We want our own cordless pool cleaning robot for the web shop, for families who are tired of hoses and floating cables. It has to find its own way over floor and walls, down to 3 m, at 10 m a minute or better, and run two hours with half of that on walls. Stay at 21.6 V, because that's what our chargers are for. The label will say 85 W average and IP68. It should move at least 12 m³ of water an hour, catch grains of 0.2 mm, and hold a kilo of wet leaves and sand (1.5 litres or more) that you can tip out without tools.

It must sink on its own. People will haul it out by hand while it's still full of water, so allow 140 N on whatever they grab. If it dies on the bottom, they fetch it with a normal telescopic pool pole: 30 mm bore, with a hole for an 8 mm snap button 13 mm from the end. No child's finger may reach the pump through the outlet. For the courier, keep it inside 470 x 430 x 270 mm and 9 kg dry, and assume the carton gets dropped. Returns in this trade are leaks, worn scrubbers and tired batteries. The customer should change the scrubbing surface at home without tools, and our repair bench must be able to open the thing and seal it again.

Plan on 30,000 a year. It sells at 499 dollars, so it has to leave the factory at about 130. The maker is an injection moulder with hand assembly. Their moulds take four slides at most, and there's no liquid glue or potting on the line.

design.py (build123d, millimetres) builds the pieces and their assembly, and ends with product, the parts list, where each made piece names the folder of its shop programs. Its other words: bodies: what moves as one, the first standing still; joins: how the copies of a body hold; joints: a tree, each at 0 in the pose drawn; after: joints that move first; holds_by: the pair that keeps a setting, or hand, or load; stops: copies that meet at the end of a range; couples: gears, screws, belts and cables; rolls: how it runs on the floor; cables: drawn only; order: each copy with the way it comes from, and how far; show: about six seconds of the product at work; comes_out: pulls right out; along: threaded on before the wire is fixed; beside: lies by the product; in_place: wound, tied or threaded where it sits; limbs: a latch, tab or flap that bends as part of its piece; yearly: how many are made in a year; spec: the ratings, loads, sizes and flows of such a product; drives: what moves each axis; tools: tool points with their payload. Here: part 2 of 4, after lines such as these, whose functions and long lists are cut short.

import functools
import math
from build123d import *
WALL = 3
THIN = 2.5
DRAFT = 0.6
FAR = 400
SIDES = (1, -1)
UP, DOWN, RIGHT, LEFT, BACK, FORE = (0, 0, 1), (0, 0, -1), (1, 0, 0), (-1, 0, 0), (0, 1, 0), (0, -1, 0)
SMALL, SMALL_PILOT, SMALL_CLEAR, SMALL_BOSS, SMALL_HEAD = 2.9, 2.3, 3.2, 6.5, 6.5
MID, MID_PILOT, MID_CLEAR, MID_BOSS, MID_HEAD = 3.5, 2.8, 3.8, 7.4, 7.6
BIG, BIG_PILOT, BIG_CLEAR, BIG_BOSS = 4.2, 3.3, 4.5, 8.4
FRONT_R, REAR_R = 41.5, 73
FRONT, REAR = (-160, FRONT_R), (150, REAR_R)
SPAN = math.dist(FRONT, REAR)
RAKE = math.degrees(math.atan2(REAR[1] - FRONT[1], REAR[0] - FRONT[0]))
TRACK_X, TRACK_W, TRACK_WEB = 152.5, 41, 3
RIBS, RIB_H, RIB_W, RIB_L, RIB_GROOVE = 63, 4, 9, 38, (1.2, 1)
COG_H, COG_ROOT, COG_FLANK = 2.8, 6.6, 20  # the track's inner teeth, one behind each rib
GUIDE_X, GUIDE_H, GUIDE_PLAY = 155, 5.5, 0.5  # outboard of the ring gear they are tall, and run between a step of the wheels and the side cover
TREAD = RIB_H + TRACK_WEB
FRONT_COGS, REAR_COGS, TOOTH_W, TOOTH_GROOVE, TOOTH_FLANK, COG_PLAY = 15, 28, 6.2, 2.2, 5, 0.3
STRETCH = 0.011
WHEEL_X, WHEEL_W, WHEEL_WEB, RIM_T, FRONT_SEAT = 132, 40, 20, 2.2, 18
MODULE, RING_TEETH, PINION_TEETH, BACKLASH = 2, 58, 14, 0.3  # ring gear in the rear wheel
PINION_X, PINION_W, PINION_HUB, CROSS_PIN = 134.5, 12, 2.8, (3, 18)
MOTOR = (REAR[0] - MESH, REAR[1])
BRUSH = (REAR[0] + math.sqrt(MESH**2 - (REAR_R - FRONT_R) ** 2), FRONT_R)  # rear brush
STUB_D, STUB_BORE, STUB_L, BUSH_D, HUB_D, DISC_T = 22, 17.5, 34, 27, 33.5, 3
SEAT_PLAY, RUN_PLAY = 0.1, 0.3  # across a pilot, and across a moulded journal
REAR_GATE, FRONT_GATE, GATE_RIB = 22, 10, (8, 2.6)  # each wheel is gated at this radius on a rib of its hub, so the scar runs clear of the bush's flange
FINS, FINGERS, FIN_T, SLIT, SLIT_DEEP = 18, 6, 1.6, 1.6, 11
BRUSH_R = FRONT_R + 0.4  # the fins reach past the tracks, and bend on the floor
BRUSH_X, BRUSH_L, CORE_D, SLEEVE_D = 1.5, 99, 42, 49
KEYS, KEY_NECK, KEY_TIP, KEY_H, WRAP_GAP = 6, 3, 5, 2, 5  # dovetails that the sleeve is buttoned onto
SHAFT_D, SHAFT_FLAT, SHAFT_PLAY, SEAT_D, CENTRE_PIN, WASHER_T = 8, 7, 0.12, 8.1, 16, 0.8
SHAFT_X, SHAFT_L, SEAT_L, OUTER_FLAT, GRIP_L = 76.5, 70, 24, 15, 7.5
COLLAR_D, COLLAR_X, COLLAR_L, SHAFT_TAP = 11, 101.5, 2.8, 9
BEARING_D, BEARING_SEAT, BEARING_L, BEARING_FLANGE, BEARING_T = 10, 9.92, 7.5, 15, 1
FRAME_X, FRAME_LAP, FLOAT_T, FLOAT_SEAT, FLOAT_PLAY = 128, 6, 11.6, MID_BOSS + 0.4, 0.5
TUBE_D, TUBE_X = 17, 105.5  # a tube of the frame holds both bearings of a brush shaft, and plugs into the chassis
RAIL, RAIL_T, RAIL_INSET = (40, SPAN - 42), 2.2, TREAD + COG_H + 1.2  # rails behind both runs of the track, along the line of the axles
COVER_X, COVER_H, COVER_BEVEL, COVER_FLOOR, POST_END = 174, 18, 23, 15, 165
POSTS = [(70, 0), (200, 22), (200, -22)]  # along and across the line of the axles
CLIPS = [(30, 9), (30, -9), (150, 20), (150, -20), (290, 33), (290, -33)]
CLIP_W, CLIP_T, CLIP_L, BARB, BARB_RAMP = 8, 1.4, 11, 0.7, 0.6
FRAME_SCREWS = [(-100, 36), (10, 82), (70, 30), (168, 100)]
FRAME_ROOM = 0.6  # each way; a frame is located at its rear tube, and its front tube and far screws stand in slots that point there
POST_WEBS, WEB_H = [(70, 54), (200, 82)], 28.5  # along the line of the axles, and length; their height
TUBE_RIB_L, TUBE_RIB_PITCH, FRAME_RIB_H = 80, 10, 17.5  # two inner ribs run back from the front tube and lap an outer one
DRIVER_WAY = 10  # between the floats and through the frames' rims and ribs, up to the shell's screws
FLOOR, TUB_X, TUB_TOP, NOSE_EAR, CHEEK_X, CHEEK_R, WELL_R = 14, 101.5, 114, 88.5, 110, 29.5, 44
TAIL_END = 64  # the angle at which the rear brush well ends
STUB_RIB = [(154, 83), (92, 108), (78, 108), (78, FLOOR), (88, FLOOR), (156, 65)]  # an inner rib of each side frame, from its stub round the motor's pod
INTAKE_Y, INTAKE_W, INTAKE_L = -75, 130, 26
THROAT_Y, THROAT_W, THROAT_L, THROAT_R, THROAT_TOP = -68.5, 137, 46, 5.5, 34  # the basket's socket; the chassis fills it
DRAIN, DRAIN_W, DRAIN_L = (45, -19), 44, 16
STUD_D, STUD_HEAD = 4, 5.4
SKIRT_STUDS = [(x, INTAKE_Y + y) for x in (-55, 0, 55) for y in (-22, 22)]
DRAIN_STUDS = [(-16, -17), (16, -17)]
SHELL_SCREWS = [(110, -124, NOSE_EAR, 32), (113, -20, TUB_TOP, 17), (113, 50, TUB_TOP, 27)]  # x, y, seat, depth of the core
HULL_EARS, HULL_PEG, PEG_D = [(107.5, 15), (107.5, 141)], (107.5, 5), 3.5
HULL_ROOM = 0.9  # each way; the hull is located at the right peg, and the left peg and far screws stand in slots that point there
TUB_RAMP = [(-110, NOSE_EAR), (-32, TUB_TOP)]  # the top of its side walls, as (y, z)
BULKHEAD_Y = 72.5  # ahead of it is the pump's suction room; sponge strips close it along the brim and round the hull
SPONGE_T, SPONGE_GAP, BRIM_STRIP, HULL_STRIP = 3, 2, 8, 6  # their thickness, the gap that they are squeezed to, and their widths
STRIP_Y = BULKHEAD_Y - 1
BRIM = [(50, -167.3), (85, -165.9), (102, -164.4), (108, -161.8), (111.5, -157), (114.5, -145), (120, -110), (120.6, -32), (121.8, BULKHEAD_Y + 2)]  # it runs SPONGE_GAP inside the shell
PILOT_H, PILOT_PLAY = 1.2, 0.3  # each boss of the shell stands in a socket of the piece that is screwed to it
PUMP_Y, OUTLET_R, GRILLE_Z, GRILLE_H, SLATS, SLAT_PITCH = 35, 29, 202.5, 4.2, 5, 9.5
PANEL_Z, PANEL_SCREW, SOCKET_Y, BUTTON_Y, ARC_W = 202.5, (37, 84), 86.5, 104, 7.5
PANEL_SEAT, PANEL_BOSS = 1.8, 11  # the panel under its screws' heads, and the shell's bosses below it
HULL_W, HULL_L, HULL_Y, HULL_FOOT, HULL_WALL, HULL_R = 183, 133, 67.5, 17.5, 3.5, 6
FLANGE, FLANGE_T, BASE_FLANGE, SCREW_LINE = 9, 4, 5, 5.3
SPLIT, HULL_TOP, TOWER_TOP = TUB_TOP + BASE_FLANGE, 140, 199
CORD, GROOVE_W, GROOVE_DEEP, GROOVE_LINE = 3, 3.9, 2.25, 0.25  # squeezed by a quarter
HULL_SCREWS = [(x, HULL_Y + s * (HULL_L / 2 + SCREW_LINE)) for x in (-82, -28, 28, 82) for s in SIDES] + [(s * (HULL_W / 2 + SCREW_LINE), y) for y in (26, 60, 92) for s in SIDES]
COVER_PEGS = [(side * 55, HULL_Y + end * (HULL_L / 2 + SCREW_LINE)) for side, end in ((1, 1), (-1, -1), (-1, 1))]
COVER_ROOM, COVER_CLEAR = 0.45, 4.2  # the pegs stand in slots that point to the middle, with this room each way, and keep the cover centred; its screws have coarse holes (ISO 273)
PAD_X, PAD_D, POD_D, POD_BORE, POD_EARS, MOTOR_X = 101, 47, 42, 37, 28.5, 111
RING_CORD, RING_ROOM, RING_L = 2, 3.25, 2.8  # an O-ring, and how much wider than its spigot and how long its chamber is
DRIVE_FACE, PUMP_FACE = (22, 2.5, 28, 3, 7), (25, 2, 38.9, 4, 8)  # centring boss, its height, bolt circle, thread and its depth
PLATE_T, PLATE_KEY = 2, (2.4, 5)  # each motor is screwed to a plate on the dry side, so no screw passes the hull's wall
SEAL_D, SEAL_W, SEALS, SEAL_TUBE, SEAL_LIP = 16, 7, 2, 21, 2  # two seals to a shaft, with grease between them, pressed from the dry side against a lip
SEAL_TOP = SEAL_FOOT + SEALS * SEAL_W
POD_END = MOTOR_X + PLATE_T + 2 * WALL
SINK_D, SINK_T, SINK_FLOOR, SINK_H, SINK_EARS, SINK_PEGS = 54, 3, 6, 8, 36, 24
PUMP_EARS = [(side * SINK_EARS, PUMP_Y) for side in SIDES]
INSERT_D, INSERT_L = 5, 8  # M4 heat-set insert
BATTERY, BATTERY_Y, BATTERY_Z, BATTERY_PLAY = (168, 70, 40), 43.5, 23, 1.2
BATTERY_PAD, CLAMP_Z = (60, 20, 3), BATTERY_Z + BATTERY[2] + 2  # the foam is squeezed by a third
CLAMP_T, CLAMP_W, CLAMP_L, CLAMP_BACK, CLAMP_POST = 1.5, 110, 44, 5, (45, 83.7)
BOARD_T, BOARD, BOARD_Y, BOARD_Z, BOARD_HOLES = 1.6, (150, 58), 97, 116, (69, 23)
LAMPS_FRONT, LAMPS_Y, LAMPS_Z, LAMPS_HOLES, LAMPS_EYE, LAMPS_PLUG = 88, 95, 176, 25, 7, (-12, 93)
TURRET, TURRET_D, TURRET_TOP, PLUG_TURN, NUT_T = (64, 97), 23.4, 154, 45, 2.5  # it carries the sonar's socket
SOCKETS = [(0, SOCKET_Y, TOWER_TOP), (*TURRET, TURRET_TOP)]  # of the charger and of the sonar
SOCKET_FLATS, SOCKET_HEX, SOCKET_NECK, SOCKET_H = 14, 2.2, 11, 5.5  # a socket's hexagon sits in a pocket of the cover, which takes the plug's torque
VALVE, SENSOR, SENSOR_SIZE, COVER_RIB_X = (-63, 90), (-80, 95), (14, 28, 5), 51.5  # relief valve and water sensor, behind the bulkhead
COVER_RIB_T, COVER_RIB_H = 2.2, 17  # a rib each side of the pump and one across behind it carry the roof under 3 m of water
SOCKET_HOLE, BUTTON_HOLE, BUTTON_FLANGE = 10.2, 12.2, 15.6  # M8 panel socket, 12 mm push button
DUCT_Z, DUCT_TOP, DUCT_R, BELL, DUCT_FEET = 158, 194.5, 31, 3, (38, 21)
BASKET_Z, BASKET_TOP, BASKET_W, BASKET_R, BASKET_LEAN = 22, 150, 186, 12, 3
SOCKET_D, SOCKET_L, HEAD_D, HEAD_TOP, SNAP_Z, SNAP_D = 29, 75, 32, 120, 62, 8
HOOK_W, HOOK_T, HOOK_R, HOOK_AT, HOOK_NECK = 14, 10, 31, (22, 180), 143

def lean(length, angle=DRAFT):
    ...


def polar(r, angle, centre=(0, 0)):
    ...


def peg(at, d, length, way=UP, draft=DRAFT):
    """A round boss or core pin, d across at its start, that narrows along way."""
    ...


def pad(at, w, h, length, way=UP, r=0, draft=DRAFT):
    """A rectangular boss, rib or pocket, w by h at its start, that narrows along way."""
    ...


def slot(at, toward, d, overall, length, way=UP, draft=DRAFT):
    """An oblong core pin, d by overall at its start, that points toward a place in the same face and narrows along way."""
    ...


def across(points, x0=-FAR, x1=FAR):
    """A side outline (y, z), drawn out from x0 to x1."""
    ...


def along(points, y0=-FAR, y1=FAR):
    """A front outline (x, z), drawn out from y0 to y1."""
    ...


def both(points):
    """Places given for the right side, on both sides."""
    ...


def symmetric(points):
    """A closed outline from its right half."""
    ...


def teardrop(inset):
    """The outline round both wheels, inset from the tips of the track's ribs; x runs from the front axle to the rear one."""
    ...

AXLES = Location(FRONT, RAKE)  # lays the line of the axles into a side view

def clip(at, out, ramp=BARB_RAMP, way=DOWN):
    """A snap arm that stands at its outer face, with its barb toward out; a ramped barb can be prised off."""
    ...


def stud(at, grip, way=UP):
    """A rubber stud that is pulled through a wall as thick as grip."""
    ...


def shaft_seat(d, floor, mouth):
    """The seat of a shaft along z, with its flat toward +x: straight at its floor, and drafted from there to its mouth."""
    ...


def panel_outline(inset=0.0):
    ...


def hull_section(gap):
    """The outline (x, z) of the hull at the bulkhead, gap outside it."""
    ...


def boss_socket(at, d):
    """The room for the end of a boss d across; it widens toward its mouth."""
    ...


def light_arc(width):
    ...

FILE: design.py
def make_light_guide():
    with BuildPart() as guide:
        extrude(light_arc(ARC_W - 0.1), THIN, taper=1)
        extrude(light_arc(ARC_W + 1.4), TOWER_TOP - PANEL_Z, taper=1)
        extrude(Plane.XY.offset(TOWER_TOP - PANEL_Z) * light_arc(ARC_W - 3), 3.2, taper=3, mode=Mode.SUBTRACT)
    return guide.part


def make_socket_cap():
    with BuildPart() as cap:
        with BuildSketch():
            RectangleRounded(38, 17, 6)
        extrude(amount=3.5)
        fillet(cap.faces().sort_by(Axis.Z)[-1].edges(), 2)
        with BuildSketch():  # its skirt is stretched over the neck of the charging socket
            Circle(SOCKET_NECK / 2 + 1.3)
            Circle(SOCKET_NECK / 2 - 0.3, mode=Mode.SUBTRACT)
        extrude(amount=TOWER_TOP + SOCKET_HEX + 0.2 - PANEL_Z - THIN)
    return cap.part


def hook_path():
    """The middle line of the hook: a neck that swings left, the bow, and an open tip."""
    rise = HOOK_AT[1] - HOOK_NECK
    swing = (HOOK_AT[0] ** 2 + rise**2 - HOOK_R**2) / (2 * (HOOK_R - HOOK_AT[0]))
    turn = math.degrees(math.atan2(rise, HOOK_AT[0] + swing))
    with BuildLine() as path:
        Line((0, HEAD_TOP + 2), (0, HOOK_NECK))
        CenterArc((-swing, HOOK_NECK), swing, 0, turn)
        bow = ThreePointArc(polar(HOOK_R, 180 + turn, HOOK_AT), polar(HOOK_R, 110, HOOK_AT), polar(HOOK_R, 38, HOOK_AT))
        Line(bow @ 1, polar(22, -52, polar(HOOK_R, 38, HOOK_AT)))
    return path.wire()


def hook_outline(width):
    with BuildSketch() as outline:
        trace(hook_path(), width)
    return Plane.XZ * outline.sketch


def hook_bore():
    with BuildPart() as bore:
        add(peg((0, 0, 0), SOCKET_D - 5, SOCKET_L + 2, draft=0.5))
        add(peg((0, 0, SOCKET_L + 2), SOCKET_D - 5 - 2 * lean(SOCKET_L + 2, 0.5), HEAD_TOP - SOCKET_L - 2 - WALL, draft=0.5))
        fillet(bore.faces().sort_by(Axis.Z)[-1].edges(), 8)
    return bore.part


def make_hook():
    with BuildPart() as hook:
        add(peg((0, 0, SOCKET_L), HEAD_D - 1, HEAD_TOP - SOCKET_L, draft=1))
        fillet(hook.faces().sort_by(Axis.Z)[-1].edges(), 11)
        add(peg((0, 0, 0), SOCKET_D, SOCKET_L, draft=0))
        extrude(hook_outline(HOOK_W), HOOK_T / 2, both=True, taper=2)
        for side in SIDES:
            extrude(Location((0, side * (HOOK_T / 2 - WALL), 0)) * hook_outline(HOOK_W - 6), WALL, dir=(0, side, 0), mode=Mode.SUBTRACT)
        gusset = symmetric([(HEAD_D / 2 - 2, 94), (HEAD_D / 2 + 3, 98), (HEAD_D / 2, 126), (HOOK_W / 2 - 1, 139)])
        add(along(gusset, -1.6, 1.6))
        for side in SIDES:
            add(across(symmetric([(HEAD_D / 2 - 4, 94), (HEAD_D / 2 + 1, 98), (HEAD_D / 2 - 2, 124), (HOOK_T / 2 - 1, 139)])) & pad((side * 5.5, 0, 110), 3.4, 80, 25, FORE).fuse(pad((side * 5.5, 0, 110), 3.4, 80, 25, BACK)))
        add([hook_bore(), peg((0, 0, SNAP_Z), SNAP_D + 0.3, SOCKET_D, FORE, -1)], mode=Mode.SUBTRACT)
    return hook.part


def track_path(s):
    """Place and outward direction at s along the middle of the fitted track's web, from behind the rear axle over the top; x runs from the front axle to the rear one."""
    front, rear, edge = FRONT_R - RIB_H - TRACK_WEB / 2, REAR_R - RIB_H - TRACK_WEB / 2, 90 + RAKE
    heel, run = math.radians(edge) * rear, REAR[0] - FRONT[0]
    if s > TRACK_LENGTH / 2:
        (x, y), angle = track_path(TRACK_LENGTH - s)
        return (x, -y), -angle
    if s < heel:
        return polar(rear, math.degrees(s / rear), (SPAN, 0)), math.degrees(s / rear)
    if s < heel + run:
        return polar(s - heel, edge + 90, polar(rear, edge, (SPAN, 0))), edge
    angle = edge + math.degrees((s - heel - run) / front)
    return polar(front, angle), angle


TRACK_LENGTH = 2 * (REAR[0] - FRONT[0]) + math.pi * (FRONT_R + REAR_R - 2 * RIB_H - TRACK_WEB) + math.radians(2 * RAKE) * (REAR_R - FRONT_R)


def cog(height):
    """A tooth inside the track, whose web has its middle at the origin."""
    inner, root = -TRACK_WEB / 2, COG_ROOT / 2
    half = [(inner - height, root - lean(height, COG_FLANK)), (inner + 0.5, root + lean(0.5, COG_FLANK))]
    with BuildSketch() as section:
        Polygon(*[(x, -y) for x, y in half], *reversed(half), align=None)
    return section.sketch


def make_track():
    """One moulding serves both sides: it is symmetric about the line of the axles."""
    ribs, guide = [Location(*track_path(k * TRACK_LENGTH / RIBS)) for k in range(RIBS)], GUIDE_X + GUIDE_PLAY - TRACK_X
    with BuildPart() as rib:
        add(pad((TRACK_WEB / 2 - 0.5, 0, 0), RIB_W, RIB_L, RIB_H + 0.5, RIGHT, draft=20))
        add(pad((TRACK_WEB / 2 + RIB_H, 0, 0), RIB_GROOVE[0], TRACK_W, RIB_GROOVE[1], LEFT, draft=10), mode=Mode.SUBTRACT)
    with BuildPart() as track:
        with BuildSketch():
            add(teardrop(RIB_H))
            add(teardrop(TREAD), mode=Mode.SUBTRACT)
            with Locations(*ribs):
                add(cog(COG_H))
        extrude(amount=TRACK_W / 2, both=True)
        with BuildSketch(Plane.XY.offset(guide)):
            with Locations(*ribs):
                add(cog(GUIDE_H))
        extrude(amount=TRACK_W / 2 - guide)
        with Locations(*ribs):
            add(rib.part)
        scale(by=1 - STRETCH, about=((SPAN + REAR_R - FRONT_R) / 2, 0, 0))
    return track.part


def tread(radius, cogs, cog_h):
    """A wheel's section under the track, with a gap on +x; a groove cores out each tooth."""
    deep = cog_h + COG_PLAY + 0.3
    root = TOOTH_W / 2 + lean(deep, TOOTH_FLANK)
    with BuildSketch() as section:
        with PolarLocations(radius, cogs, 180 / cogs):
            Polygon((-deep, -root), (0, -TOOTH_W / 2), (0, TOOTH_W / 2), (-deep, root), align=None)
            Rectangle(3 * deep, TOOTH_GROOVE, mode=Mode.SUBTRACT)
        Circle(radius - cog_h - COG_PLAY)
    return section.sketch


def gear(teeth, inner, outer, play):
    """Involute teeth between two radii, one on +x, each thinned by play."""
    pitch = MODULE * teeth / 2
    base = pitch * math.cos(math.radians(20))

    def flank(r, side, k):
        roll = math.acos(min(base / r, 1))
        half = (math.pi * MODULE / 2 - play) / (2 * pitch) + math.tan(math.radians(20)) - math.radians(20) - math.tan(roll) + roll
        return polar(r, k * 360 / teeth + side * math.degrees(half))

    with BuildSketch() as section:
        with BuildLine():
            for k in range(teeth):
                ThreePointArc(flank(inner, -1, k), flank(pitch, -1, k), flank(outer, -1, k))
                Line(flank(outer, -1, k), flank(outer, 1, k))
                ThreePointArc(flank(outer, 1, k), flank(pitch, 1, k), flank(inner, 1, k))
                Line(flank(inner, 1, k), flank(inner, -1, k + 1))
        make_face()
    return section.sketch


def rim(radius, cogs):
    """The toothed rim of a wheel, parted at the step that guides the track and open toward the side cover."""
    step = GUIDE_X - WHEEL_X
    with BuildPart() as drum:
        for cog_h, length in ((COG_H, -step), (GUIDE_H, WHEEL_W - step)):
            extrude(Plane.XY.offset(step) * tread(radius, cogs, cog_h), length, taper=DRAFT)
        add(peg((0, 0, WHEEL_W), 2 * (radius - GUIDE_H - COG_PLAY - RIM_T), WHEEL_W - WHEEL_WEB - WALL, DOWN), mode=Mode.SUBTRACT)
    return drum.part


def spokes(inner, outer, count):
    return [Rotation(0, 0, 180 + k * 360 / count) * pad(((inner + outer) / 2, 0, WHEEL_WEB + 1), outer - inner, 2.2, STUB_L - WHEEL_WEB - 6) for k in range(count)]


def gate_rib(gate, length):
    return pad((gate + 1.5 - GATE_RIB[0] / 2, 0, WHEEL_WEB), *GATE_RIB, length, DOWN, r=1)


def make_rear_wheel():
    radius, pitch = REAR_R - TREAD, MODULE * RING_TEETH / 2
    hub = FRAME_X + THIN + STUB_L - WHEEL_X - 0.3
    with BuildPart() as wheel:
        add(rim(radius, REAR_COGS))
        extrude(gear(RING_TEETH, pitch - 0.7 * MODULE, pitch + 1.2 * MODULE, -BACKLASH), WHEEL_WEB, taper=DRAFT, mode=Mode.SUBTRACT)
        add([peg((0, 0, WHEEL_WEB), HUB_D, WHEEL_WEB, DOWN), peg((0, 0, WHEEL_WEB), HUB_D, hub - WHEEL_WEB), *spokes(HUB_D / 2 - 1, radius - GUIDE_H - 1.8, 7)])
        add(gate_rib(REAR_GATE, WHEEL_WEB))
        with Locations((0, 0, WHEEL_WEB + WALL / 2)):
            with PolarLocations(41, 7):
                Cylinder(11, WALL, mode=Mode.SUBTRACT)
        add([peg((0, 0, 0), BUSH_D + RUN_PLAY, hub), peg((0, 0, 0), BUSH_D + 1.8, 0.8, draft=45)], mode=Mode.SUBTRACT)
    return wheel.part


def make_front_wheel():
    radius, end = FRONT_R - TREAD, SHAFT_X + SHAFT_L - WHEEL_X
    with BuildPart() as wheel:
        add(rim(radius, FRONT_COGS))
        add(peg((0, 0, 0), 2 * (radius - COG_H - COG_PLAY - RIM_T), WHEEL_WEB), mode=Mode.SUBTRACT)
        add([peg((0, 0, WHEEL_WEB), 14.2, WHEEL_WEB + 0.3, DOWN), gate_rib(FRONT_GATE, WHEEL_WEB + 0.3)])
        add(spokes(8, radius - GUIDE_H - 1.8, 5))
        add(shaft_seat(SEAT_D, end, -0.3), mode=Mode.SUBTRACT)
        add([peg((0, 0, FRONT_SEAT), 9.6, WHEEL_W, draft=-1), peg((0, 0, end), BIG_CLEAR, 5, draft=-1), peg((0, 0, -0.3), SEAT_D + 1, 0.5, draft=45)], mode=Mode.SUBTRACT)
    return wheel.part


def make_pinion():
    pitch = MODULE * PINION_TEETH / 2
    with BuildPart() as pinion:
        extrude(gear(PINION_TEETH, pitch - 1.25 * MODULE, pitch + MODULE, BACKLASH / 3), PINION_W, taper=DRAFT)
        add([peg((0, 0, 0), 18.6, 2, draft=2), peg((0, 0, PINION_W), 18.6, PINION_W - 4.5, DOWN, 1)], mode=Mode.SUBTRACT)
        add([peg((0, 0, 3), 13.2, 3 + PINION_HUB, DOWN, 1), peg((0, 0, 3), 13.2, PINION_W - 3, draft=1)])
        add(pad((0, 0, 2), 8, CROSS_PIN[1] + 4, 1.5 + PINION_HUB, DOWN, r=2, draft=1))  # the bar whose slot takes the cross pin of a drive shaft
        add(shaft_seat(SEAT_D, PINION_W, -PINION_HUB), mode=Mode.SUBTRACT)
        add(pad((0, 0, CROSS_PIN[0] / 2 + 0.3), CROSS_PIN[0] + 0.05, CROSS_PIN[1] + 0.4, CROSS_PIN[0] + PINION_HUB, DOWN, draft=-DRAFT), mode=Mode.SUBTRACT)
        add(peg((0, 0, -PINION_HUB), SEAT_D + 1, 0.6, draft=45), mode=Mode.SUBTRACT)
    return pinion.part


def make_wheel_bush():
    with BuildPart() as bush:
        add([peg((0, 0, 0), BUSH_D, STUB_L), peg((0, 0, 0), HUB_D + 5, 1.3, draft=0)])
        add([peg((side * (BUSH_D / 2 + 2), 0, 0), 3.8, THIN - 0.2, DOWN, 2) for side in SIDES])  # lugs that key it to the frame
        with BuildSketch() as bore:  # eight soft ribs take up the play on the stub
            Circle((STUB_D + RUN_PLAY) / 2)
            with PolarLocations(STUB_D / 2 + 2, 8):
                Circle(2, mode=Mode.SUBTRACT)
        extrude(bore.sketch, STUB_L, taper=DRAFT, mode=Mode.SUBTRACT)
        add(peg((0, 0, 0), STUB_D + 1.4, 0.8, draft=45), mode=Mode.SUBTRACT)
    return bush.part


def make_wheel_disc():
    with BuildPart() as disc:
        add(peg((0, 0, 0), HUB_D + 3, DISC_T, draft=3))
        add([peg((side * 6.3, 0, 0), 2.8, THIN, DOWN, 2) for side in SIDES])  # pegs that key it to the stub
        add(peg((0, 0, 0), BIG_CLEAR, DISC_T, draft=0), mode=Mode.SUBTRACT)
    return disc.part


def dovetails(squeeze=0.0):
    """The section of the keys along a brush core."""
    foot, neck, tip = CORE_D / 2 - 0.3, (KEY_NECK - squeeze) / 2, (KEY_TIP - squeeze) / 2
    half = [(foot - 1.2, neck), (foot, neck), (CORE_D / 2 + KEY_H - 0.8, tip), (CORE_D / 2 + KEY_H - squeeze / 2, tip)]
    with BuildSketch() as section:
        with PolarLocations(0, KEYS):
            Polygon(*[(x, -y) for x, y in half], *reversed(half), align=None)
    return section.sketch


def make_brush_sleeve():
    """Eighteen fins, each slit into six fingers, on a wrap that is open along one side: a worn one peels off where it sits."""
    finger = (BRUSH_L - 3 + SLIT) / FINGERS
    with BuildPart() as fin:
        with BuildSketch(Plane.XZ):
            Polygon((SLEEVE_D / 2 - 1, 0), (SLEEVE_D / 2, 0), (BRUSH_R, 2), (BRUSH_R, BRUSH_L), (SLEEVE_D / 2 - 1, BRUSH_L), align=None)
            with Locations(*[(BRUSH_R - SLIT_DEEP, 2 + k * finger) for k in range(1, FINGERS)]):
                Rectangle(BRUSH_R, SLIT, align=(Align.MIN, Align.CENTER), mode=Mode.SUBTRACT)
        extrude(amount=FIN_T / 2, both=True)
    with BuildPart() as sleeve:
        with BuildSketch():
            Circle(SLEEVE_D / 2)
            Circle(CORE_D / 2 - 0.1, mode=Mode.SUBTRACT)
            add(dovetails(0.4), mode=Mode.SUBTRACT)
            with PolarLocations(SLEEVE_D / 2, 1, 180 + 180 / KEYS):
                Rectangle(SLEEVE_D / 4, WRAP_GAP, mode=Mode.SUBTRACT)
        extrude(amount=BRUSH_L)
        with PolarLocations(0, FINS):
            add(fin.part)
    return sleeve.part


def make_brush_core():
    half = BRUSH_L / 2
    with BuildPart() as core:
        for way, end in ((DOWN, 0), (UP, BRUSH_L)):
            inward = tuple(-w for w in way)
            add(peg((0, 0, half), CORE_D, half, way))
            extrude(Plane.XY.offset(half) * dovetails(), half * way[2], taper=DRAFT)
            add(peg((0, 0, end), CORE_D - 5.2, half - 1.5, inward), mode=Mode.SUBTRACT)
            add(peg((0, 0, half), 13.6, half, way))
            with PolarLocations(0, 3, 60):
                add(pad((12.5, 0, half), 14, 2.4, half, way))
            add([peg((0, 0, end), SHAFT_D - 1.4, half - 1.5, inward), peg((0, 0, end), SHAFT_D + 1.2, 0.6, inward, 45)], mode=Mode.SUBTRACT)
        add(peg((0, 0, 0), SHAFT_D + 0.4, CENTRE_PIN - BRUSH_X + 0.3), mode=Mode.SUBTRACT)  # both halves run on the centre pin
        add(shaft_seat(SEAT_D, BRUSH_L - SEAT_L, BRUSH_L), mode=Mode.SUBTRACT)
    return core.part


def brush_shaft_outline():
    """Half the section of the brush shaft, as (r, z)."""
    r, collar = (SHAFT_D - SHAFT_PLAY) / 2, COLLAR_X - SHAFT_X
    return [(0, 0), (r - 0.5, 0), (r, 0.5), (r, collar), (COLLAR_D / 2 - 0.3, collar), (COLLAR_D / 2, collar + 0.3), (COLLAR_D / 2, collar + COLLAR_L - 0.3), (COLLAR_D / 2 - 0.3, collar + COLLAR_L), (r, collar + COLLAR_L), (r, SHAFT_L - 0.5), (r - 0.5, SHAFT_L), (0, SHAFT_L)]


def make_brush_shaft():
    flat = SHAFT_FLAT - (SHAFT_D + SHAFT_PLAY) / 2
    with BuildPart() as shaft:
        with BuildSketch(Plane.XZ):
            Polygon(*brush_shaft_outline(), align=None)
        revolve(axis=Axis.Z)
        add([pad((flat + 2, 0, 0), 4, SHAFT_D, SEAT_L + 0.5, draft=0), pad((flat + 2, 0, SHAFT_L), 4, SHAFT_D, OUTER_FLAT, DOWN, draft=0)], mode=Mode.SUBTRACT)
        add([peg((0, 0, SHAFT_L), 4, SHAFT_TAP, DOWN, 0), peg((0, 0, SHAFT_L), 3.3, SHAFT_TAP + 3, DOWN, 0)], mode=Mode.SUBTRACT)  # M4
    return shaft.part


def on_axles(points):
    """Places along and across the line of the axles, as (y, z)."""
    return [tuple((AXLES * Location(p)).position)[:2] for p in points]


def rails():
    """The rails behind both runs of the track, and the rib that ties them."""
    with BuildSketch() as outline:
        add(teardrop(RAIL_INSET))
        with Locations((RAIL[0], 0)):
            Rectangle(RAIL[1] - RAIL[0], FAR, align=(Align.MIN, Align.CENTER), mode=Mode.INTERSECT)
        add(teardrop(RAIL_INSET + RAIL_T) & Location((RAIL[0] + RAIL_T + FAR / 2, 0)) * Face.make_rect(FAR, FAR), mode=Mode.SUBTRACT)
    return outline.sketch


def axle_ribs():
    """The ribs that carry the track's pull from the front tube and the rear stub to the rails."""
    x, y, _, _ = SHELL_SCREWS[0]
    driver_way = pad((y, FRONT_R, x + DRIVER_WAY / 2 - FRAME_X), DRIVER_WAY, FRONT_R, FRAME_RIB_H, DOWN, draft=-30)
    front = [AXLES * pad((TUBE_RIB_L / 2, side * TUBE_RIB_PITCH / 2, 0), TUBE_RIB_L, WALL, FRAME_RIB_H, DOWN) - driver_way for side in SIDES]
    start, end = RAIL[0], POST_WEBS[-1][0]
    outer = AXLES * pad(((start + end) / 2, 0, THIN), end - start, THIN, WEB_H)
    with BuildPart() as rear:
        with BuildSketch():
            Polygon(*STUB_RIB, align=None)
            offset(amount=-THIN, mode=Mode.SUBTRACT)
        extrude(amount=-FRAME_RIB_H, taper=DRAFT)
    return [*front, outer, rear.part]


def bearing_bore(at):
    """The bore of a frame's tube, with a seat at each end."""
    ends = [((*at, THIN), DOWN), ((*at, TUBE_X - FRAME_X), UP)]
    seats = [peg(end, BEARING_SEAT, BEARING_L, way, 0) + peg(end, BEARING_SEAT + 0.8, 0.4, way, 45) for end, way in ends]
    return peg((*at, THIN), SHAFT_D + 1.4, FRAME_X + THIN - TUBE_X, DOWN).fuse(*seats)

def side_frame():
    """The plate behind the right track, laid out as its side view with z outward."""
    reach = FRAME_X - TUB_X - WALL - 0.3
    pod_pilot = SEAL_TUBE - 2 * lean(FRAME_X - POD_END) + SEAT_PLAY  # so this one moulding sets the centres of the ring gear and both pinions
    with BuildPart() as frame:
        extrude(AXLES * teardrop(FRAME_LAP), THIN)
        with BuildSketch():  # rim that closes the float pocket
            Polygon((-120, 66), (-120, FLOOR), (140, FLOOR), (140, FLOOR + THIN), (-120 + THIN, FLOOR + THIN), (-120 + THIN, 66), align=None)
        extrude(amount=-reach, taper=DRAFT)
        extrude(Plane.XY.offset(THIN) * (AXLES * rails()), GUIDE_X - GUIDE_PLAY - FRAME_X - THIN, taper=DRAFT)
        add(axle_ribs())
        add([peg((*at, 0), TUBE_D, FRAME_X - TUBE_X, DOWN) for at in (FRONT, BRUSH)])
        add([peg((*REAR, THIN), STUB_D, STUB_L), peg((*REAR, 0), STUB_D + 0.6, reach, DOWN)])  # the stub runs on inward, onto a spigot of the chassis
        add(peg((*REAR, -reach), STUB_BORE, reach + THIN + STUB_L - WALL) - peg((*REAR, THIN + STUB_L), BIG_BOSS, 16, DOWN), mode=Mode.SUBTRACT)
        add([peg((*at, THIN), MID_BOSS + 0.8, POST_END - FRAME_X - THIN) for at in on_axles(POSTS)])
        add([AXLES * pad((t, 0, THIN), 2.2, length, WEB_H) for t, length in POST_WEBS])
        holes = [bearing_bore(at) for at in (FRONT, BRUSH)]
        holes += [peg((*at, POST_END - FRAME_X), MID_PILOT, 12, DOWN, 0) for at in on_axles(POSTS)]
        holes += [peg((*at, 0), 3.6, POST_END - FRAME_X - 14) for at in on_axles(POSTS)]
        *far, near = FRAME_SCREWS
        holes += [peg((*near, 0), MID_CLEAR, THIN, draft=0), *(slot((*at, 0), (*BRUSH, 0), MID_CLEAR, MID + 2 * FRAME_ROOM, THIN, draft=0) for at in far)]
        holes += [pad((y, FLOOR, -reach), DRIVER_WAY, 3 * THIN, x + DRIVER_WAY / 2 - FRAME_X + reach) for x, y, _, _ in SHELL_SCREWS[1:]]
        holes += [peg((*REAR, -reach), STUB_BORE + 1.2, 0.7, draft=45)]
        holes += [peg((*MOTOR, 0), pod_pilot, THIN, draft=0) + peg((*MOTOR, 0), pod_pilot + 1.4, 0.7, draft=45), peg((*REAR, THIN + STUB_L), BIG_PILOT, 16, DOWN, 0)]
        holes += [peg((REAR[0], REAR[1] + side * (BUSH_D / 2 + 2), 0), 4, THIN, draft=0) for side in SIDES]
        holes += [peg((REAR[0], REAR[1] + side * 6.3, THIN + STUB_L), 3, WALL, DOWN, 0) for side in SIDES]
        add(holes, mode=Mode.SUBTRACT)
    return frame.part


def make_right_frame():
    with BuildPart() as frame:
        add(side_frame())
    return frame.part


def make_left_frame():
    with BuildPart() as frame:
        add(mirror(side_frame(), Plane.YZ, mode=Mode.PRIVATE))
    return frame.part


def cover_clips():
    return [(t, s, math.copysign(1, s)) for t, s in CLIPS]


def make_side_cover():
    """One moulding serves both sides: it is symmetric about the line of the axles."""
    end, under = POST_END - COVER_X, COVER_FLOOR - THIN
    with BuildPart() as cover:
        with BuildSketch(Plane.XZ):
            with Locations((FRAME_LAP - FRONT_R, 0)):
                with BuildSketch(mode=Mode.PRIVATE) as section:
                    with BuildLine():
                        Line((0, 0), (0.25, 6))
                        ThreePointArc((0.25, 6), (1, 8.1), (2.8, 9.6))
                        ThreePointArc((2.8, 9.6), (12.5, 14.1), (COVER_BEVEL - 0.3, COVER_H - 0.8))
                        Polyline((COVER_BEVEL - 0.3, COVER_H - 0.8), (COVER_BEVEL - 0.1, COVER_FLOOR), (COVER_BEVEL + 2, COVER_FLOOR), (COVER_BEVEL + 2, under), (16.5, under))
                        ThreePointArc((16.5, under), (10, 10), (4.3, 7.1))
                        Polyline((4.3, 7.1), (3, 5.4), (2.7, 0), (0, 0))
                    make_face()
                add(section.sketch)
        sweep(path=teardrop(FRAME_LAP).wire())
        extrude(Plane.XY.offset(under) * teardrop(FRAME_LAP + COVER_BEVEL + 1), THIN)
        add([peg((*at, under), MID_HEAD + 4.8, under - end, DOWN) for at in POSTS])
        add([pad((t, s + out * 1.2, under), CLIP_W + 2, 2.2, CLIP_L - THIN, DOWN) for t, s, out in cover_clips()])
        add([peg((*at, COVER_FLOOR), MID_HEAD + 0.4, COVER_FLOOR - end - THIN, DOWN) + peg((*at, end), MID_CLEAR, THIN, draft=0) for at in POSTS], mode=Mode.SUBTRACT)
        add([pad((t, s - out * 1.5, under), CLIP_W + 0.8, 3.2, THIN, draft=0) for t, s, out in cover_clips()], mode=Mode.SUBTRACT)
        add(pad((SPAN + REAR_R - FRAME_LAP - COVER_BEVEL, 0, COVER_H), 5.4, 20, COVER_H - COVER_FLOOR, DOWN, draft=3), mode=Mode.SUBTRACT)  # notch to pry the insert out
    return cover.part


def make_side_insert():
    with BuildPart() as insert:
        extrude(teardrop(FRAME_LAP + COVER_BEVEL + 0.1), COVER_H - COVER_FLOOR)
        chamfer(insert.faces().sort_by(Axis.Z)[-1].edges(), 0.7)
        add([clip((t, s, 0), (0, out, 0)) for t, s, out in cover_clips()])
    return insert.part


TUB_END = polar(WELL_R + WALL, TAIL_END, BRUSH)


def well(centre, r, start, end):
    return [polar(r, start + (end - start) * k / 2, centre) for k in range(3)]


def tub_profile(lift, rear_end):
    """All that lies above the floor and the two brush wells, lift above their underside."""
    front, rear = well(FRONT, WELL_R + lift, 90, 1), well(BRUSH, WELL_R + lift, 179, TAIL_END)
    floor = [(front[2][0] + 0.5, FLOOR + lift), (rear[0][0] - 0.5, FLOOR + lift)]
    with BuildSketch(Plane.YZ) as profile:
        with BuildLine():
            ThreePointArc(*front)
            Polyline(front[2], *floor, rear[0])
            ThreePointArc(*rear)
            Polyline(rear[2], *rear_end, (FAR, FAR), (-FAR, FAR), (-FAR, front[0][1]), front[0])
        make_face()
    return extrude(profile.sketch, FAR, both=True, mode=Mode.PRIVATE)


def tub_below():
    """The room under the floor, in the brush wells and between the cheeks."""
    y, z = TUB_END
    return along(symmetric([(TUB_X + lean(NOSE_EAR + 50), -50), (TUB_X, NOSE_EAR)]), -FAR + 1, FAR - 1) - tub_profile(0, [(y + 0.3, z - 0.5), (FAR, z - 0.5)])


def tub_above():
    return tub_profile(WALL, [(FAR, TUB_END[1])])


def brim():
    """The lip over the front brushes and the ledges along the side walls."""
    top, inner, outer = [(BRIM[0][1] - 1, NOSE_EAR), *TUB_RAMP, (BRIM[-1][1] + 1, TUB_TOP)], TUB_X + WALL - 1, BRIM[-1][0] + 1
    with BuildPart() as ledge:
        for x, thick in ((inner, WALL - 0.2), (outer, WALL - 0.6)):
            with BuildSketch(Plane.YZ.offset(x)):
                Polygon(*[(y, z - thick) for y, z in top], *reversed(top), align=None)
        loft(ruled=True)
        mirror(about=Plane.YZ)
        add(across([top[0], (FRONT[0], NOSE_EAR), (FRONT[0], NOSE_EAR - WALL), (top[0][0], NOSE_EAR - WALL)], -inner, inner))
        with BuildSketch():
            Polygon(*symmetric(BRIM), align=None)
        extrude(amount=FAR, mode=Mode.INTERSECT)
    return ledge.part


def locating_peg(at):
    return peg(at, PEG_D, THIN, draft=0) + peg(Vector(at) + Vector(0, 0, THIN), PEG_D, 1, draft=30)


def tube_seat(side, at):
    """The seat in a cheek that a frame's tube plugs into: a bore at the rear, and at the front a level slot."""
    mouth, d, inward = (side * CHEEK_X, *at), TUBE_D - 2 * lean(FRAME_X - CHEEK_X) + SEAT_PLAY, (-side, 0, 0)
    if at == FRONT:
        rear, overall = (side * CHEEK_X, *BRUSH), d - SEAT_PLAY + 2 * FRAME_ROOM
        return slot(mouth, rear, d, overall, CHEEK_X - TUB_X, inward) + slot(mouth, rear, d + 1.4, overall + 1.4, 0.7, inward, 45)
    return peg(mouth, d, CHEEK_X - TUB_X, inward) + peg(mouth, d + 1.4, 0.7, inward, 45)


def make_chassis():
    outer = TUB_X + WALL
    with BuildPart() as tub:
        with BuildSketch(Plane.YZ):
            Polygon((FRONT[0], FLOOR), (BRUSH[0], FLOOR), (BRUSH[0] + 25, FRONT_R), TUB_END, (174, TUB_TOP - 6), (150, TUB_TOP), *reversed(TUB_RAMP), (FRONT[0] - 1.6, NOSE_EAR), (FRONT[0] - 17, 60), (FRONT[0] - 22, FRONT_R), align=None)
        extrude(amount=outer, both=True)
        for side in SIDES:
            for at, r in ((FRONT, CHEEK_R), (BRUSH, CHEEK_R - 4)):
                add(cheek(side, at, r))
        add(tub_below(), mode=Mode.SUBTRACT)
        add(tub_above() & along(symmetric([(TUB_X - 0.3, FLOOR), (TUB_X - 0.3 + lean(120), FLOOR + 120)])), mode=Mode.SUBTRACT)
        add(brim())
        add(pad((0, STRIP_Y, TUB_TOP), HULL_W + 2 * (FLANGE + SPONGE_GAP), HULL_STRIP + 1, SPONGE_T, DOWN, draft=0), mode=Mode.SUBTRACT)
        add([pad((side * (HULL_W / 2 + SPONGE_GAP + 4.7), BULKHEAD_Y, FLOOR + 1), 11, 3.4, TUB_TOP - SPONGE_GAP - FLOOR - 1, draft=0.5) for side in SIDES])  # fins that bear on the hull's seal
        add([peg((x, y, z), MID_BOSS + 3.6, PILOT_H, draft=3) - boss_socket((x, y, z), MID_BOSS - 0.4) for x, y, z, _ in both(SHELL_SCREWS[1:])])
        add([locating_peg((*at, TUB_TOP)) for at in both([HULL_PEG])])
        add(throat())
        add(pad((0, SKIRT_STUDS[1][1] - 0.6, THROAT_TOP), INTAKE_W, 10.4, THROAT_TOP - FLOOR - WALL, DOWN, r=3, draft=1), mode=Mode.SUBTRACT)
        add([centre_stay(FRONT, 1), centre_stay(BRUSH, -1)])
        add(peg((0, HULL_Y, FLOOR), 4.5, FLOOR - FRONT_R + CHEEK_R, DOWN, 2))  # what is left of the sprue
        add([pad((side * 78, -60, FLOOR + 1), 2.2, 84, BASKET_Z - FLOOR - 1, draft=1) for side in SIDES])  # rails under the basket
        for side in SIDES:
            way = (side, 0, 0)
            add([peg((side * (outer - 1), *at), MID_BOSS + 0.4, FRAME_X - outer + 1, way) for at in FRAME_SCREWS])
            add(peg((side * (outer - 1), *REAR), STUB_BORE - 0.25, 8, way) - peg((side * (outer + 7), *REAR), STUB_BORE - 4.6, 7, (-side, 0, 0)))
            add([pad((side * (outer - 1), y, z - WALL / 2), 12, WALL, x + 6 - outer, way, draft=0) for x, y, z, _ in SHELL_SCREWS])
            add([pad((side * (outer - 1), y, TUB_TOP - 7), MID_BOSS, 14, x + 4.5 - outer, way) for x, y in HULL_EARS])
            holes = [peg((side * FRAME_X, *at), MID_PILOT + 0.1, FRAME_X - outer, (-side, 0, 0), 0.5) for at in FRAME_SCREWS]
            holes += [tube_seat(side, at) for at in (FRONT, BRUSH)]
            holes += [peg((side * x, y, z), MID_CLEAR, WALL, DOWN, 0) for x, y, z, _ in SHELL_SCREWS]
            holes += [peg((side * x, y, TUB_TOP), MID_PILOT, 11.5, DOWN, 0) for x, y in HULL_EARS]
            holes += [across(pod_notch(), side * (TUB_X - 1), side * (outer + 1))]
            holes += [pad((side * (DRAIN[0] + k * DRAIN_W / 3), DRAIN[1], FLOOR), DRAIN_W / 3 - 3, DRAIN_L, WALL, r=2, draft=0) for k in (-1, 0, 1)]
            holes += [peg((side * DRAIN[0] + x, DRAIN[1] + y, FLOOR), STUD_D, WALL, draft=0) for x, y in DRAIN_STUDS]
            add(holes, mode=Mode.SUBTRACT)
        add([peg((*at, FLOOR), STUD_D, WALL, draft=0) for at in SKIRT_STUDS], mode=Mode.SUBTRACT)
        add(intake_slot(), mode=Mode.SUBTRACT)
    return tub.part


def centre_stay(axle, toward):
    """The thin fork between two brush halves; the floor presses their centre pin up into it."""
    (y, z), reach, mouth = axle, WELL_R + WALL / 2, SHAFT_D / 2 + 0.1
    with BuildPart() as stay:
        add(pad((0, y + toward * (reach - SHAFT_D) / 2, z + reach), 2.4, reach + SHAFT_D, reach + SHAFT_D - 1, DOWN, draft=0.5))
        add(peg((-WALL, y, z), 2 * reach, 2 * WALL, RIGHT, 0), mode=Mode.INTERSECT)
        add([peg((-WALL, y, z), 2 * mouth, 2 * WALL, RIGHT, 0), across([(y + s, h) for s, h in symmetric([(mouth + 1, z - SHAFT_D), (mouth - 0.05, z + 0.5)])])], mode=Mode.SUBTRACT)
    return stay.part


def intake_slot():
    return pad((0, INTAKE_Y, FLOOR), INTAKE_W + 1, INTAKE_L + 1, THROAT_TOP - FLOOR, r=3.5, draft=1)


def pod_notch():
    return [(MOTOR[0] + y, z) for y, z in symmetric([(8, 38), (26, 56), (27, TUB_TOP + 1)])]


def cheek(side, at, r):
    """The ribbed ring round a brush's shaft, on the outside of the chassis."""
    height = CHEEK_X - TUB_X - WALL
    with BuildPart() as ring:
        with BuildSketch():
            Circle(r)
            Rectangle(2 * r, r, align=(Align.CENTER, Align.MIN), mode=Mode.SUBTRACT)
        extrude(amount=-WALL)
        with BuildSketch():
            Circle(r)
            Circle(r - THIN, mode=Mode.SUBTRACT)
            Rectangle(2 * r, r, align=(Align.CENTER, Align.MIN), mode=Mode.SUBTRACT)
        extrude(amount=height, taper=1)
        add(peg((0, 0, 0), 34, height - 1, draft=1) - peg((0, 0, height), 30.2, height, DOWN, 1))
        add([Rotation(0, 0, a) * pad(((r + 5) / 2, 0, 0), r - 7.5, 2, height - 1, draft=1) for a in (210, 250, 290, 330)])
        add(peg((0, 0, 0), TUBE_D + 5, height, draft=1))
    return Plane(origin=(side * (TUB_X + WALL), *at), x_dir=(0, side, 0), z_dir=(side, 0, 0)) * ring.part


def throat(grow=0.0):
    """The part of the chassis that fills the basket's socket."""
    return pad((0, THROAT_Y, FLOOR + 1), THROAT_W - 0.4 + 2 * grow, THROAT_L - 0.4 + 2 * grow, THROAT_TOP - FLOOR - 1, r=THROAT_R + grow, draft=1)


def make_throat_seal():
    """A sponge strip that is stuck on edge round the foot of the throat; the basket's floor squeezes it by 1 mm."""
    with BuildPart() as strip:
        add(throat(SPONGE_T) - throat())
        add(pad((0, THROAT_Y, FLOOR + WALL), FAR, FAR, HULL_STRIP, draft=0), mode=Mode.INTERSECT)
    return strip.part


def make_skirt():
    """A slit rubber lip round the intake that brings the suction down to the floor."""
    with BuildPart() as skirt:
        with BuildSketch(Plane.XY.offset(-2)):
            RectangleRounded(INTAKE_W + 40, INTAKE_L + 34, 3)
            RectangleRounded(INTAKE_W + 1, INTAKE_L + 1, 3.5, mode=Mode.SUBTRACT)
        extrude(amount=2)
        for y, drop in ((INTAKE_L / 2 + 15.5, FLOOR - 9), (-INTAKE_L / 2 - 15.5, FLOOR - 4)):  # the short lip leads, and lets the dirt in
            add([pad((k * 20.5, y, -2), 19, 2, drop, DOWN, draft=2) for k in (-3.5, -2.5, -1.5, -0.5, 0.5, 1.5, 2.5, 3.5)])
        add([stud((x, y - INTAKE_Y, 0), WALL) for x, y in SKIRT_STUDS])
    return skirt.part


def make_drain_flap():
    with BuildPart() as flap:
        add(pad((0, -4.5, 0), DRAIN_W + 8, DRAIN_L + 18, 1.5, DOWN, r=4, draft=0))
        add([stud((x, y, 0), WALL) for x, y in DRAIN_STUDS])
    return flap.part


def foam_block(boss):
    """Closed-cell foam between chassis and side frame, ahead of the middle shell screw or behind it; laid out as its side view."""
    (_, middle, _, _), (_, rear, _, _), gap = *SHELL_SCREWS[1:], DRIVER_WAY / 2
    top = [(middle - gap, 93), (-114, 74)] if boss[0] < middle else [(rear - gap, 96), (middle + gap, 96)]
    with BuildPart() as block:
        with BuildSketch() as outline:
            Polygon(*[(y, FLOOR + THIN) for y, _ in reversed(top)], *top, align=None)
            fillet(outline.vertices(), 4)
            with Locations(boss):
                Circle(FLOAT_SEAT / 2, mode=Mode.SUBTRACT)
        extrude(amount=FLOAT_T)
    return block.part


def make_front_float():
    """It is notched for the ribs of the frame's front tube; the seat of its boss opens into the notch."""
    boss = FRAME_SCREWS[0]
    with BuildPart() as block:
        add(foam_block(boss))
        with BuildSketch():
            with Locations(AXLES):
                RectangleRounded(2 * (TUBE_RIB_L + FRAME_ROOM + FLOAT_PLAY), TUBE_RIB_PITCH + WALL + 2 * FLOAT_PLAY, 1.5)
            with Locations(boss):
                Rectangle(FLOAT_SEAT, FLOAT_SEAT, align=(Align.CENTER, Align.MIN))
        extrude(amount=FLOAT_T, mode=Mode.SUBTRACT)
    return block.part


def make_rear_float():
    return foam_block(FRAME_SCREWS[1])


def hull_outline(grow=0.0):
    with BuildSketch() as outline:
        with Locations((0, HULL_Y)):
            RectangleRounded(HULL_W + 2 * grow, HULL_L + 2 * grow, HULL_R + grow)
    return outline.sketch


def hull_room():
    return pad((0, HULL_Y, SPLIT), HULL_W - 2 * HULL_WALL, HULL_L - 2 * HULL_WALL, SPLIT - HULL_FOOT - HULL_WALL, DOWN, r=HULL_R - THIN)


def battery_ribs(floor):
    """The ribs beside and ahead of the battery; their tops lead it in."""
    top, size = floor + 25, [s + 2 * BATTERY_PLAY for s in BATTERY[:2]]
    with BuildPart() as ribs:
        add([pad((s * (BATTERY[0] / 2 + 2.7), y, floor - 1), 5.2, 2.6, top - floor + 1) for s in SIDES for y in (20, 62)])
        add([pad((s * 50, BATTERY_Y - BATTERY[1] / 2 - 2.5, floor - 1), 2.6, 5.6, top - floor + 1) for s in SIDES])
        add([pad((0, BATTERY_Y, floor - 1), *size, top - floor + 1, draft=-DRAFT), pad((0, BATTERY_Y, top - 6), *size, 6, draft=-18)], mode=Mode.SUBTRACT)
    return ribs.part


def make_hull_base():
    floor, groove = HULL_FOOT + HULL_WALL, FLOOR + WALL + SPONGE_GAP - HULL_FOOT
    with BuildPart() as hull:
        extrude(Plane.XY.offset(TUB_TOP) * hull_outline(), HULL_FOOT - TUB_TOP, taper=DRAFT)
        with BuildSketch(Plane.XY.offset(SPLIT)):
            add(hull_outline(FLANGE))
            for (x, y), aside, length in zip(HULL_EARS, (-4, -3), (22, 15)):
                with Locations(*both([(x - 8, y + aside)])):
                    RectangleRounded(26, length, 4)
        extrude(amount=-BASE_FLANGE, taper=1)
        add([peg((*at, TUB_TOP), MID_BOSS - 0.4, 12, DOWN) for at in HULL_SCREWS])
        add([pad((x, y, TUB_TOP - 6), MID_BOSS - 0.4, 12, SCREW_LINE + 1, (-math.copysign(1, x), 0, 0), draft=-DRAFT) for x, y in HULL_SCREWS if abs(y - MOTOR[0]) < PAD_D / 2])  # a slide forms these bosses, so they run into the wall
        add([locating_peg((*at, SPLIT)) for at in COVER_PEGS])
        for side in SIDES:
            out, root = (side, 0, 0), side * (PAD_X - 14)
            add([peg((root, *MOTOR), PAD_D, 14, out), peg((side * PAD_X, *MOTOR), POD_D, MOTOR_X - PAD_X - 0.6, out), peg((side * (MOTOR_X - 0.6), *MOTOR), POD_D - 0.2, 0.6, out, 35)])
            add([peg((root, MOTOR[0], MOTOR[1] + k * POD_EARS), MID_BOSS + 1, 14, out) for k in SIDES])
            add(pad((root, *MOTOR), 3.4, 2 * POD_EARS, 14, out))
        add(hull_room(), mode=Mode.SUBTRACT)
        with BuildSketch(Plane.XY.offset(SPLIT)):  # groove of the gasket
            add(hull_outline(GROOVE_LINE + GROOVE_W / 2))
            add(hull_outline(GROOVE_LINE - GROOVE_W / 2), mode=Mode.SUBTRACT)
        extrude(amount=-GROOVE_DEEP, mode=Mode.SUBTRACT)
        ribs = [pad((x, HULL_Y, floor - 1), 2.2, HULL_L - 6, BATTERY_Z - floor + 1, draft=1) for x in (-66, -22, 22, 66)]
        ribs += [pad((0, y, floor - 1), HULL_W - 6, 2.2, BATTERY_Z - floor + 1, draft=1) for y in (30, 56, 106)]
        ribs += [pad((0, STRIP_Y, floor - 1), HULL_W - 6, HULL_STRIP + 6, groove + 1, draft=1), battery_ribs(floor)]
        ribs += [peg((x, y, floor - 1), MID_BOSS + 0.8, CLAMP_Z - floor + 1) for x, y in both([CLAMP_POST])]
        add(ribs)
        holes = [peg((*at, SPLIT), MID_PILOT, 14, DOWN, 0) for at in HULL_SCREWS]
        for places, shank, d in ((HULL_EARS, MID, MID_CLEAR + 0.2), ([HULL_PEG], PEG_D, PEG_D + SEAT_PLAY)):
            near, *far = [(*at, SPLIT) for at in both(places)]
            holes += [peg(near, d, BASE_FLANGE, DOWN, -1), *(slot(at, (*HULL_PEG, SPLIT), d, shank + 2 * HULL_ROOM, BASE_FLANGE, DOWN, -1) for at in far)]
        holes += [peg((*at, CLAMP_Z), MID_PILOT, 13, DOWN, 0) for at in both([CLAMP_POST])]
        holes += [peg((*at, HULL_FOOT), 3.8, CLAMP_Z - HULL_FOOT - 16) for at in both([CLAMP_POST])]
        holes += [pad((0, STRIP_Y, HULL_FOOT), HULL_W + 2, HULL_STRIP + 1, groove, draft=5)]  # the bed of the sponge strip
        for side in SIDES:
            holes += [motor_bore(side)]
            holes += [peg((side * PAD_X, MOTOR[0], MOTOR[1] + k * POD_EARS), MID_PILOT, 11, (-side, 0, 0), 0) for k in SIDES]
        add(holes, mode=Mode.SUBTRACT)
    return hull.part


def motor_bore(side):
    return peg((side * MOTOR_X, *MOTOR), POD_BORE, MOTOR_X - HULL_W / 2 + HULL_WALL + 1.5, (-side, 0, 0))


def make_hull_seal():
    """A sponge strip that is stuck round the closed hull, under the bulkhead and between the fins of the chassis."""
    ends = STRIP_Y - HULL_STRIP / 2, STRIP_Y + HULL_STRIP / 2
    with BuildPart() as strip:
        add(along(hull_section(SPONGE_T), *ends))
        add(along(hull_section(0), *ends), mode=Mode.SUBTRACT)
    return strip.part


def make_hull_gasket():
    with BuildPart() as gasket:
        with BuildSketch(Plane.YZ):
            with Locations((HULL_Y - HULL_L / 2 - GROOVE_LINE, 0)):
                Circle(CORD / 2)
        sweep(path=hull_outline(GROOVE_LINE).wire())
    return gasket.part


def bolt_circle(face):
    return [polar(face[2] / 2, 45 + 90 * k) for k in range(4)]


def plate_holes(face):
    """The holes for a motor's centring boss and its four screws, as (place, diameter)."""
    return [((0, 0), face[0] + SEAT_PLAY), *((at, face[3] + 0.3) for at in bolt_circle(face))]


def seal_seat(mouth, face, draft=0.0, lip=SEAL_LIP):
    """The seat of a shaft's seals and the hole in the lip beyond them, for a motor whose face lies at this height. A moulded seat closes by its draft over the first seal."""
    seat = peg((0, 0, mouth), SEAL_D, SEAL_W, draft=draft) + peg((0, 0, mouth), SEAL_D + 0.8, 0.5, draft=40)
    seat += peg((0, 0, mouth + SEAL_W), SEAL_D - 2 * lean(SEAL_W, draft), face + SEAL_TOP - mouth - SEAL_W, draft=0)
    return seat + peg((0, 0, face + SEAL_TOP), SHAFT_D + 2, lip, draft=0)


def ring_chamber(at, d):
    """The room for an O-ring on a spigot d across that comes from below."""
    return peg(at, d + RING_ROOM, RING_L, draft=1) + peg(at, d + RING_ROOM + 1, 0.5, draft=45)


def cover_room(depth):
    """The hull cover with its tower under the control panel, depth inside its outer face."""
    with BuildPart() as room:
        extrude(Plane.XY.offset(SPLIT) * hull_outline(-depth), HULL_TOP - SPLIT - depth, taper=1)
        extrude(Plane.XY.offset(HULL_TOP - 4) * panel_outline(3.2 + depth), TOWER_TOP - HULL_TOP + 4 - depth, taper=DRAFT)
        add(peg((*TURRET, HULL_TOP - 4), TURRET_D - 2 * depth, TURRET_TOP - HULL_TOP + 4 - depth))
        corner = 31 + 2 * depth  # its front corners are notched for the bosses of the panel's screws
        add([pad((x, y, PANEL_Z - PANEL_BOSS - 1.5 - depth), corner, corner, 20, r=5.5 + depth, draft=-1) for x, y in both([(PANEL_SCREW[0] + 10, PANEL_SCREW[1] - 10)])], mode=Mode.SUBTRACT)
    return room.part


def board_holes():
    return [(x * BOARD_HOLES[0], y * BOARD_HOLES[1]) for x in SIDES for y in SIDES]


def duct_feet():
    return [(x * DUCT_FEET[0], PUMP_Y + y * DUCT_FEET[1]) for x in SIDES for y in SIDES]


def make_hull_cover():
    under = HULL_TOP - WALL
    with BuildPart() as cover:
        add(cover_room(0))
        extrude(Plane.XY.offset(SPLIT) * hull_outline(FLANGE), FLANGE_T, taper=1)
        add(cover_room(WALL), mode=Mode.SUBTRACT)
        outside = [peg((0, PUMP_Y, HULL_TOP), SINK_D + 9, SINK_H - SINK_T - WALL, draft=20)]
        outside += [peg((*at, HULL_TOP), 2 * INSERT_D, INSERT_L + 0.5) for at in PUMP_EARS]
        outside += [peg((*at, HULL_TOP), MID_BOSS + 0.2, DUCT_Z - HULL_TOP) for at in duct_feet()]
        outside += [pad((side * (SINK_EARS + 26), y, HULL_TOP), 52, 2.2, 6, draft=1) for side in SIDES for y in (PUMP_Y, 64)]
        outside += [peg(at, SOCKET_FLATS + 5, SOCKET_HEX - 0.2, draft=2) - Location(at) * hexagon(SOCKET_FLATS + 0.2, 0, SOCKET_HEX, 1) for at in SOCKETS]
        inside = [peg((x, BOARD_Y + y, under), SMALL_BOSS, under - BOARD_Z, DOWN) for x, y in board_holes()]
        inside += [peg((side * LAMPS_HOLES, LAMPS_Y, TOWER_TOP - WALL), SMALL_BOSS, TOWER_TOP - WALL - LAMPS_Z, DOWN) for side in SIDES]
        inside += [pad((side * COVER_RIB_X, HULL_Y, under), COVER_RIB_T, HULL_L - WALL, COVER_RIB_H, DOWN) for side in SIDES]
        inside += [pad((0, HULL_Y, under), HULL_W - WALL, COVER_RIB_T, COVER_RIB_H, DOWN)]
        add(outside + inside)
        holes = [ring_chamber((0, PUMP_Y, under), SINK_D), peg((0, PUMP_Y, under), SINK_D + 2 * SEAT_PLAY, SINK_H, draft=0)]
        holes += [peg((*at, under), INSERT_D, INSERT_L + 1, draft=0) for at in PUMP_EARS]
        holes += [peg((*at, SPLIT), COVER_CLEAR, FLANGE_T, draft=-DRAFT) for at in HULL_SCREWS]
        holes += [slot((*at, SPLIT), (0, HULL_Y, SPLIT), PEG_D + 2 * SEAT_PLAY, PEG_D + 2 * COVER_ROOM, FLANGE_T, draft=-DRAFT) for at in COVER_PEGS]
        holes += [peg((*at, DUCT_Z), MID_PILOT, DUCT_Z - HULL_TOP, DOWN, 0) for at in duct_feet()]
        holes += [peg((x, BOARD_Y + y, BOARD_Z), SMALL_PILOT + 0.1, under - BOARD_Z - 1, draft=0.5) for x, y in board_holes()]
        holes += [peg((side * LAMPS_HOLES, LAMPS_Y, LAMPS_Z), SMALL_PILOT + 0.1, TOWER_TOP - WALL - LAMPS_Z, draft=0.5) for side in SIDES]
        holes += [peg(Vector(at) + Vector(0, 0, SOCKET_HEX), SOCKET_HOLE, WALL + SOCKET_HEX, DOWN, 0) for at in (*SOCKETS, (*VALVE, HULL_TOP))]
        holes += [peg((0, BUTTON_Y, TOWER_TOP), BUTTON_HOLE, WALL, DOWN, 0)]
        add(holes, mode=Mode.SUBTRACT)
    return cover.part


def sink_outline():
    with BuildSketch() as outline:
        Circle(SINK_D / 2 + 3.5)
        SlotCenterToCenter(2 * SINK_EARS, 11)
        fillet([v for v in outline.vertices() if SINK_D / 2 < abs(v.X) < SINK_EARS - 1 and abs(v.Y) > 1], 3)
        Rectangle(FAR, SINK_D + 6, mode=Mode.INTERSECT)  # a flat takes the gate
    return outline.sketch


def make_pump_flange():
    """Plugs the hull's cover from inside, carries the pump's shaft seals and gives the motor's heat to the water."""
    with BuildPart() as flange:
        extrude(sink_outline(), SINK_T, taper=2)
        add(peg((0, 0, SINK_T), SINK_D, SINK_H - SINK_T, draft=1))
        chamfer(flange.faces().sort_by(Axis.Z)[-1].edges(), 0.7)
        add(peg((0, 0, SINK_H), SINK_D - 6, SINK_H - SINK_FLOOR, DOWN, 10), mode=Mode.SUBTRACT)
        add(peg((0, 0, SINK_FLOOR), SEAL_TUBE + 0.6, SEAL_TOP + SEAL_LIP - PLATE_T - SINK_FLOOR, draft=1.5))
        add([peg((0, side * SINK_PEGS, 0), 3, PLATE_T - 0.2, DOWN, 2) for side in SIDES])  # pegs that locate the motor's plate
        add([peg((*at, 0), 9.2, 3.5, draft=3) for at in bolt_circle(PUMP_FACE)], mode=Mode.SUBTRACT)  # blind pockets over the heads of the motor's screws
        add([seal_seat(0, -PLATE_T), *(peg((side * SINK_EARS, 0, 0), BIG_CLEAR + 0.3, SINK_T, draft=2) for side in SIDES)], mode=Mode.SUBTRACT)
    return flange.part


def pump_plate_holes():
    return [*plate_holes(PUMP_FACE), *(((side * SINK_EARS, 0), BIG_CLEAR) for side in SIDES), *(((0, side * SINK_PEGS), 3 + 2 * SEAT_PLAY) for side in SIDES)]


def make_pump_plate():
    """It is bedded on motor and flange with heat paste."""
    with BuildPart() as plate:
        extrude(sink_outline(), PLATE_T)
        add([peg((*at, 0), d, PLATE_T, draft=0) for at, d in pump_plate_holes()], mode=Mode.SUBTRACT)
    return plate.part


def make_motor_plate():
    """The pod clamps it on the hull's spigot; four keys in its notches centre it and take the torque."""
    with BuildPart() as plate:
        with BuildSketch():
            Circle((POD_D - RUN_PLAY) / 2)
            with PolarLocations(POD_D / 2, 4):
                RectangleRounded(2 * PLATE_KEY[0], PLATE_KEY[1], 0.5, mode=Mode.SUBTRACT)
        extrude(amount=PLATE_T)
        add([peg((*at, 0), d, PLATE_T, draft=0) for at, d in plate_holes(DRIVE_FACE)], mode=Mode.SUBTRACT)
    return plate.part
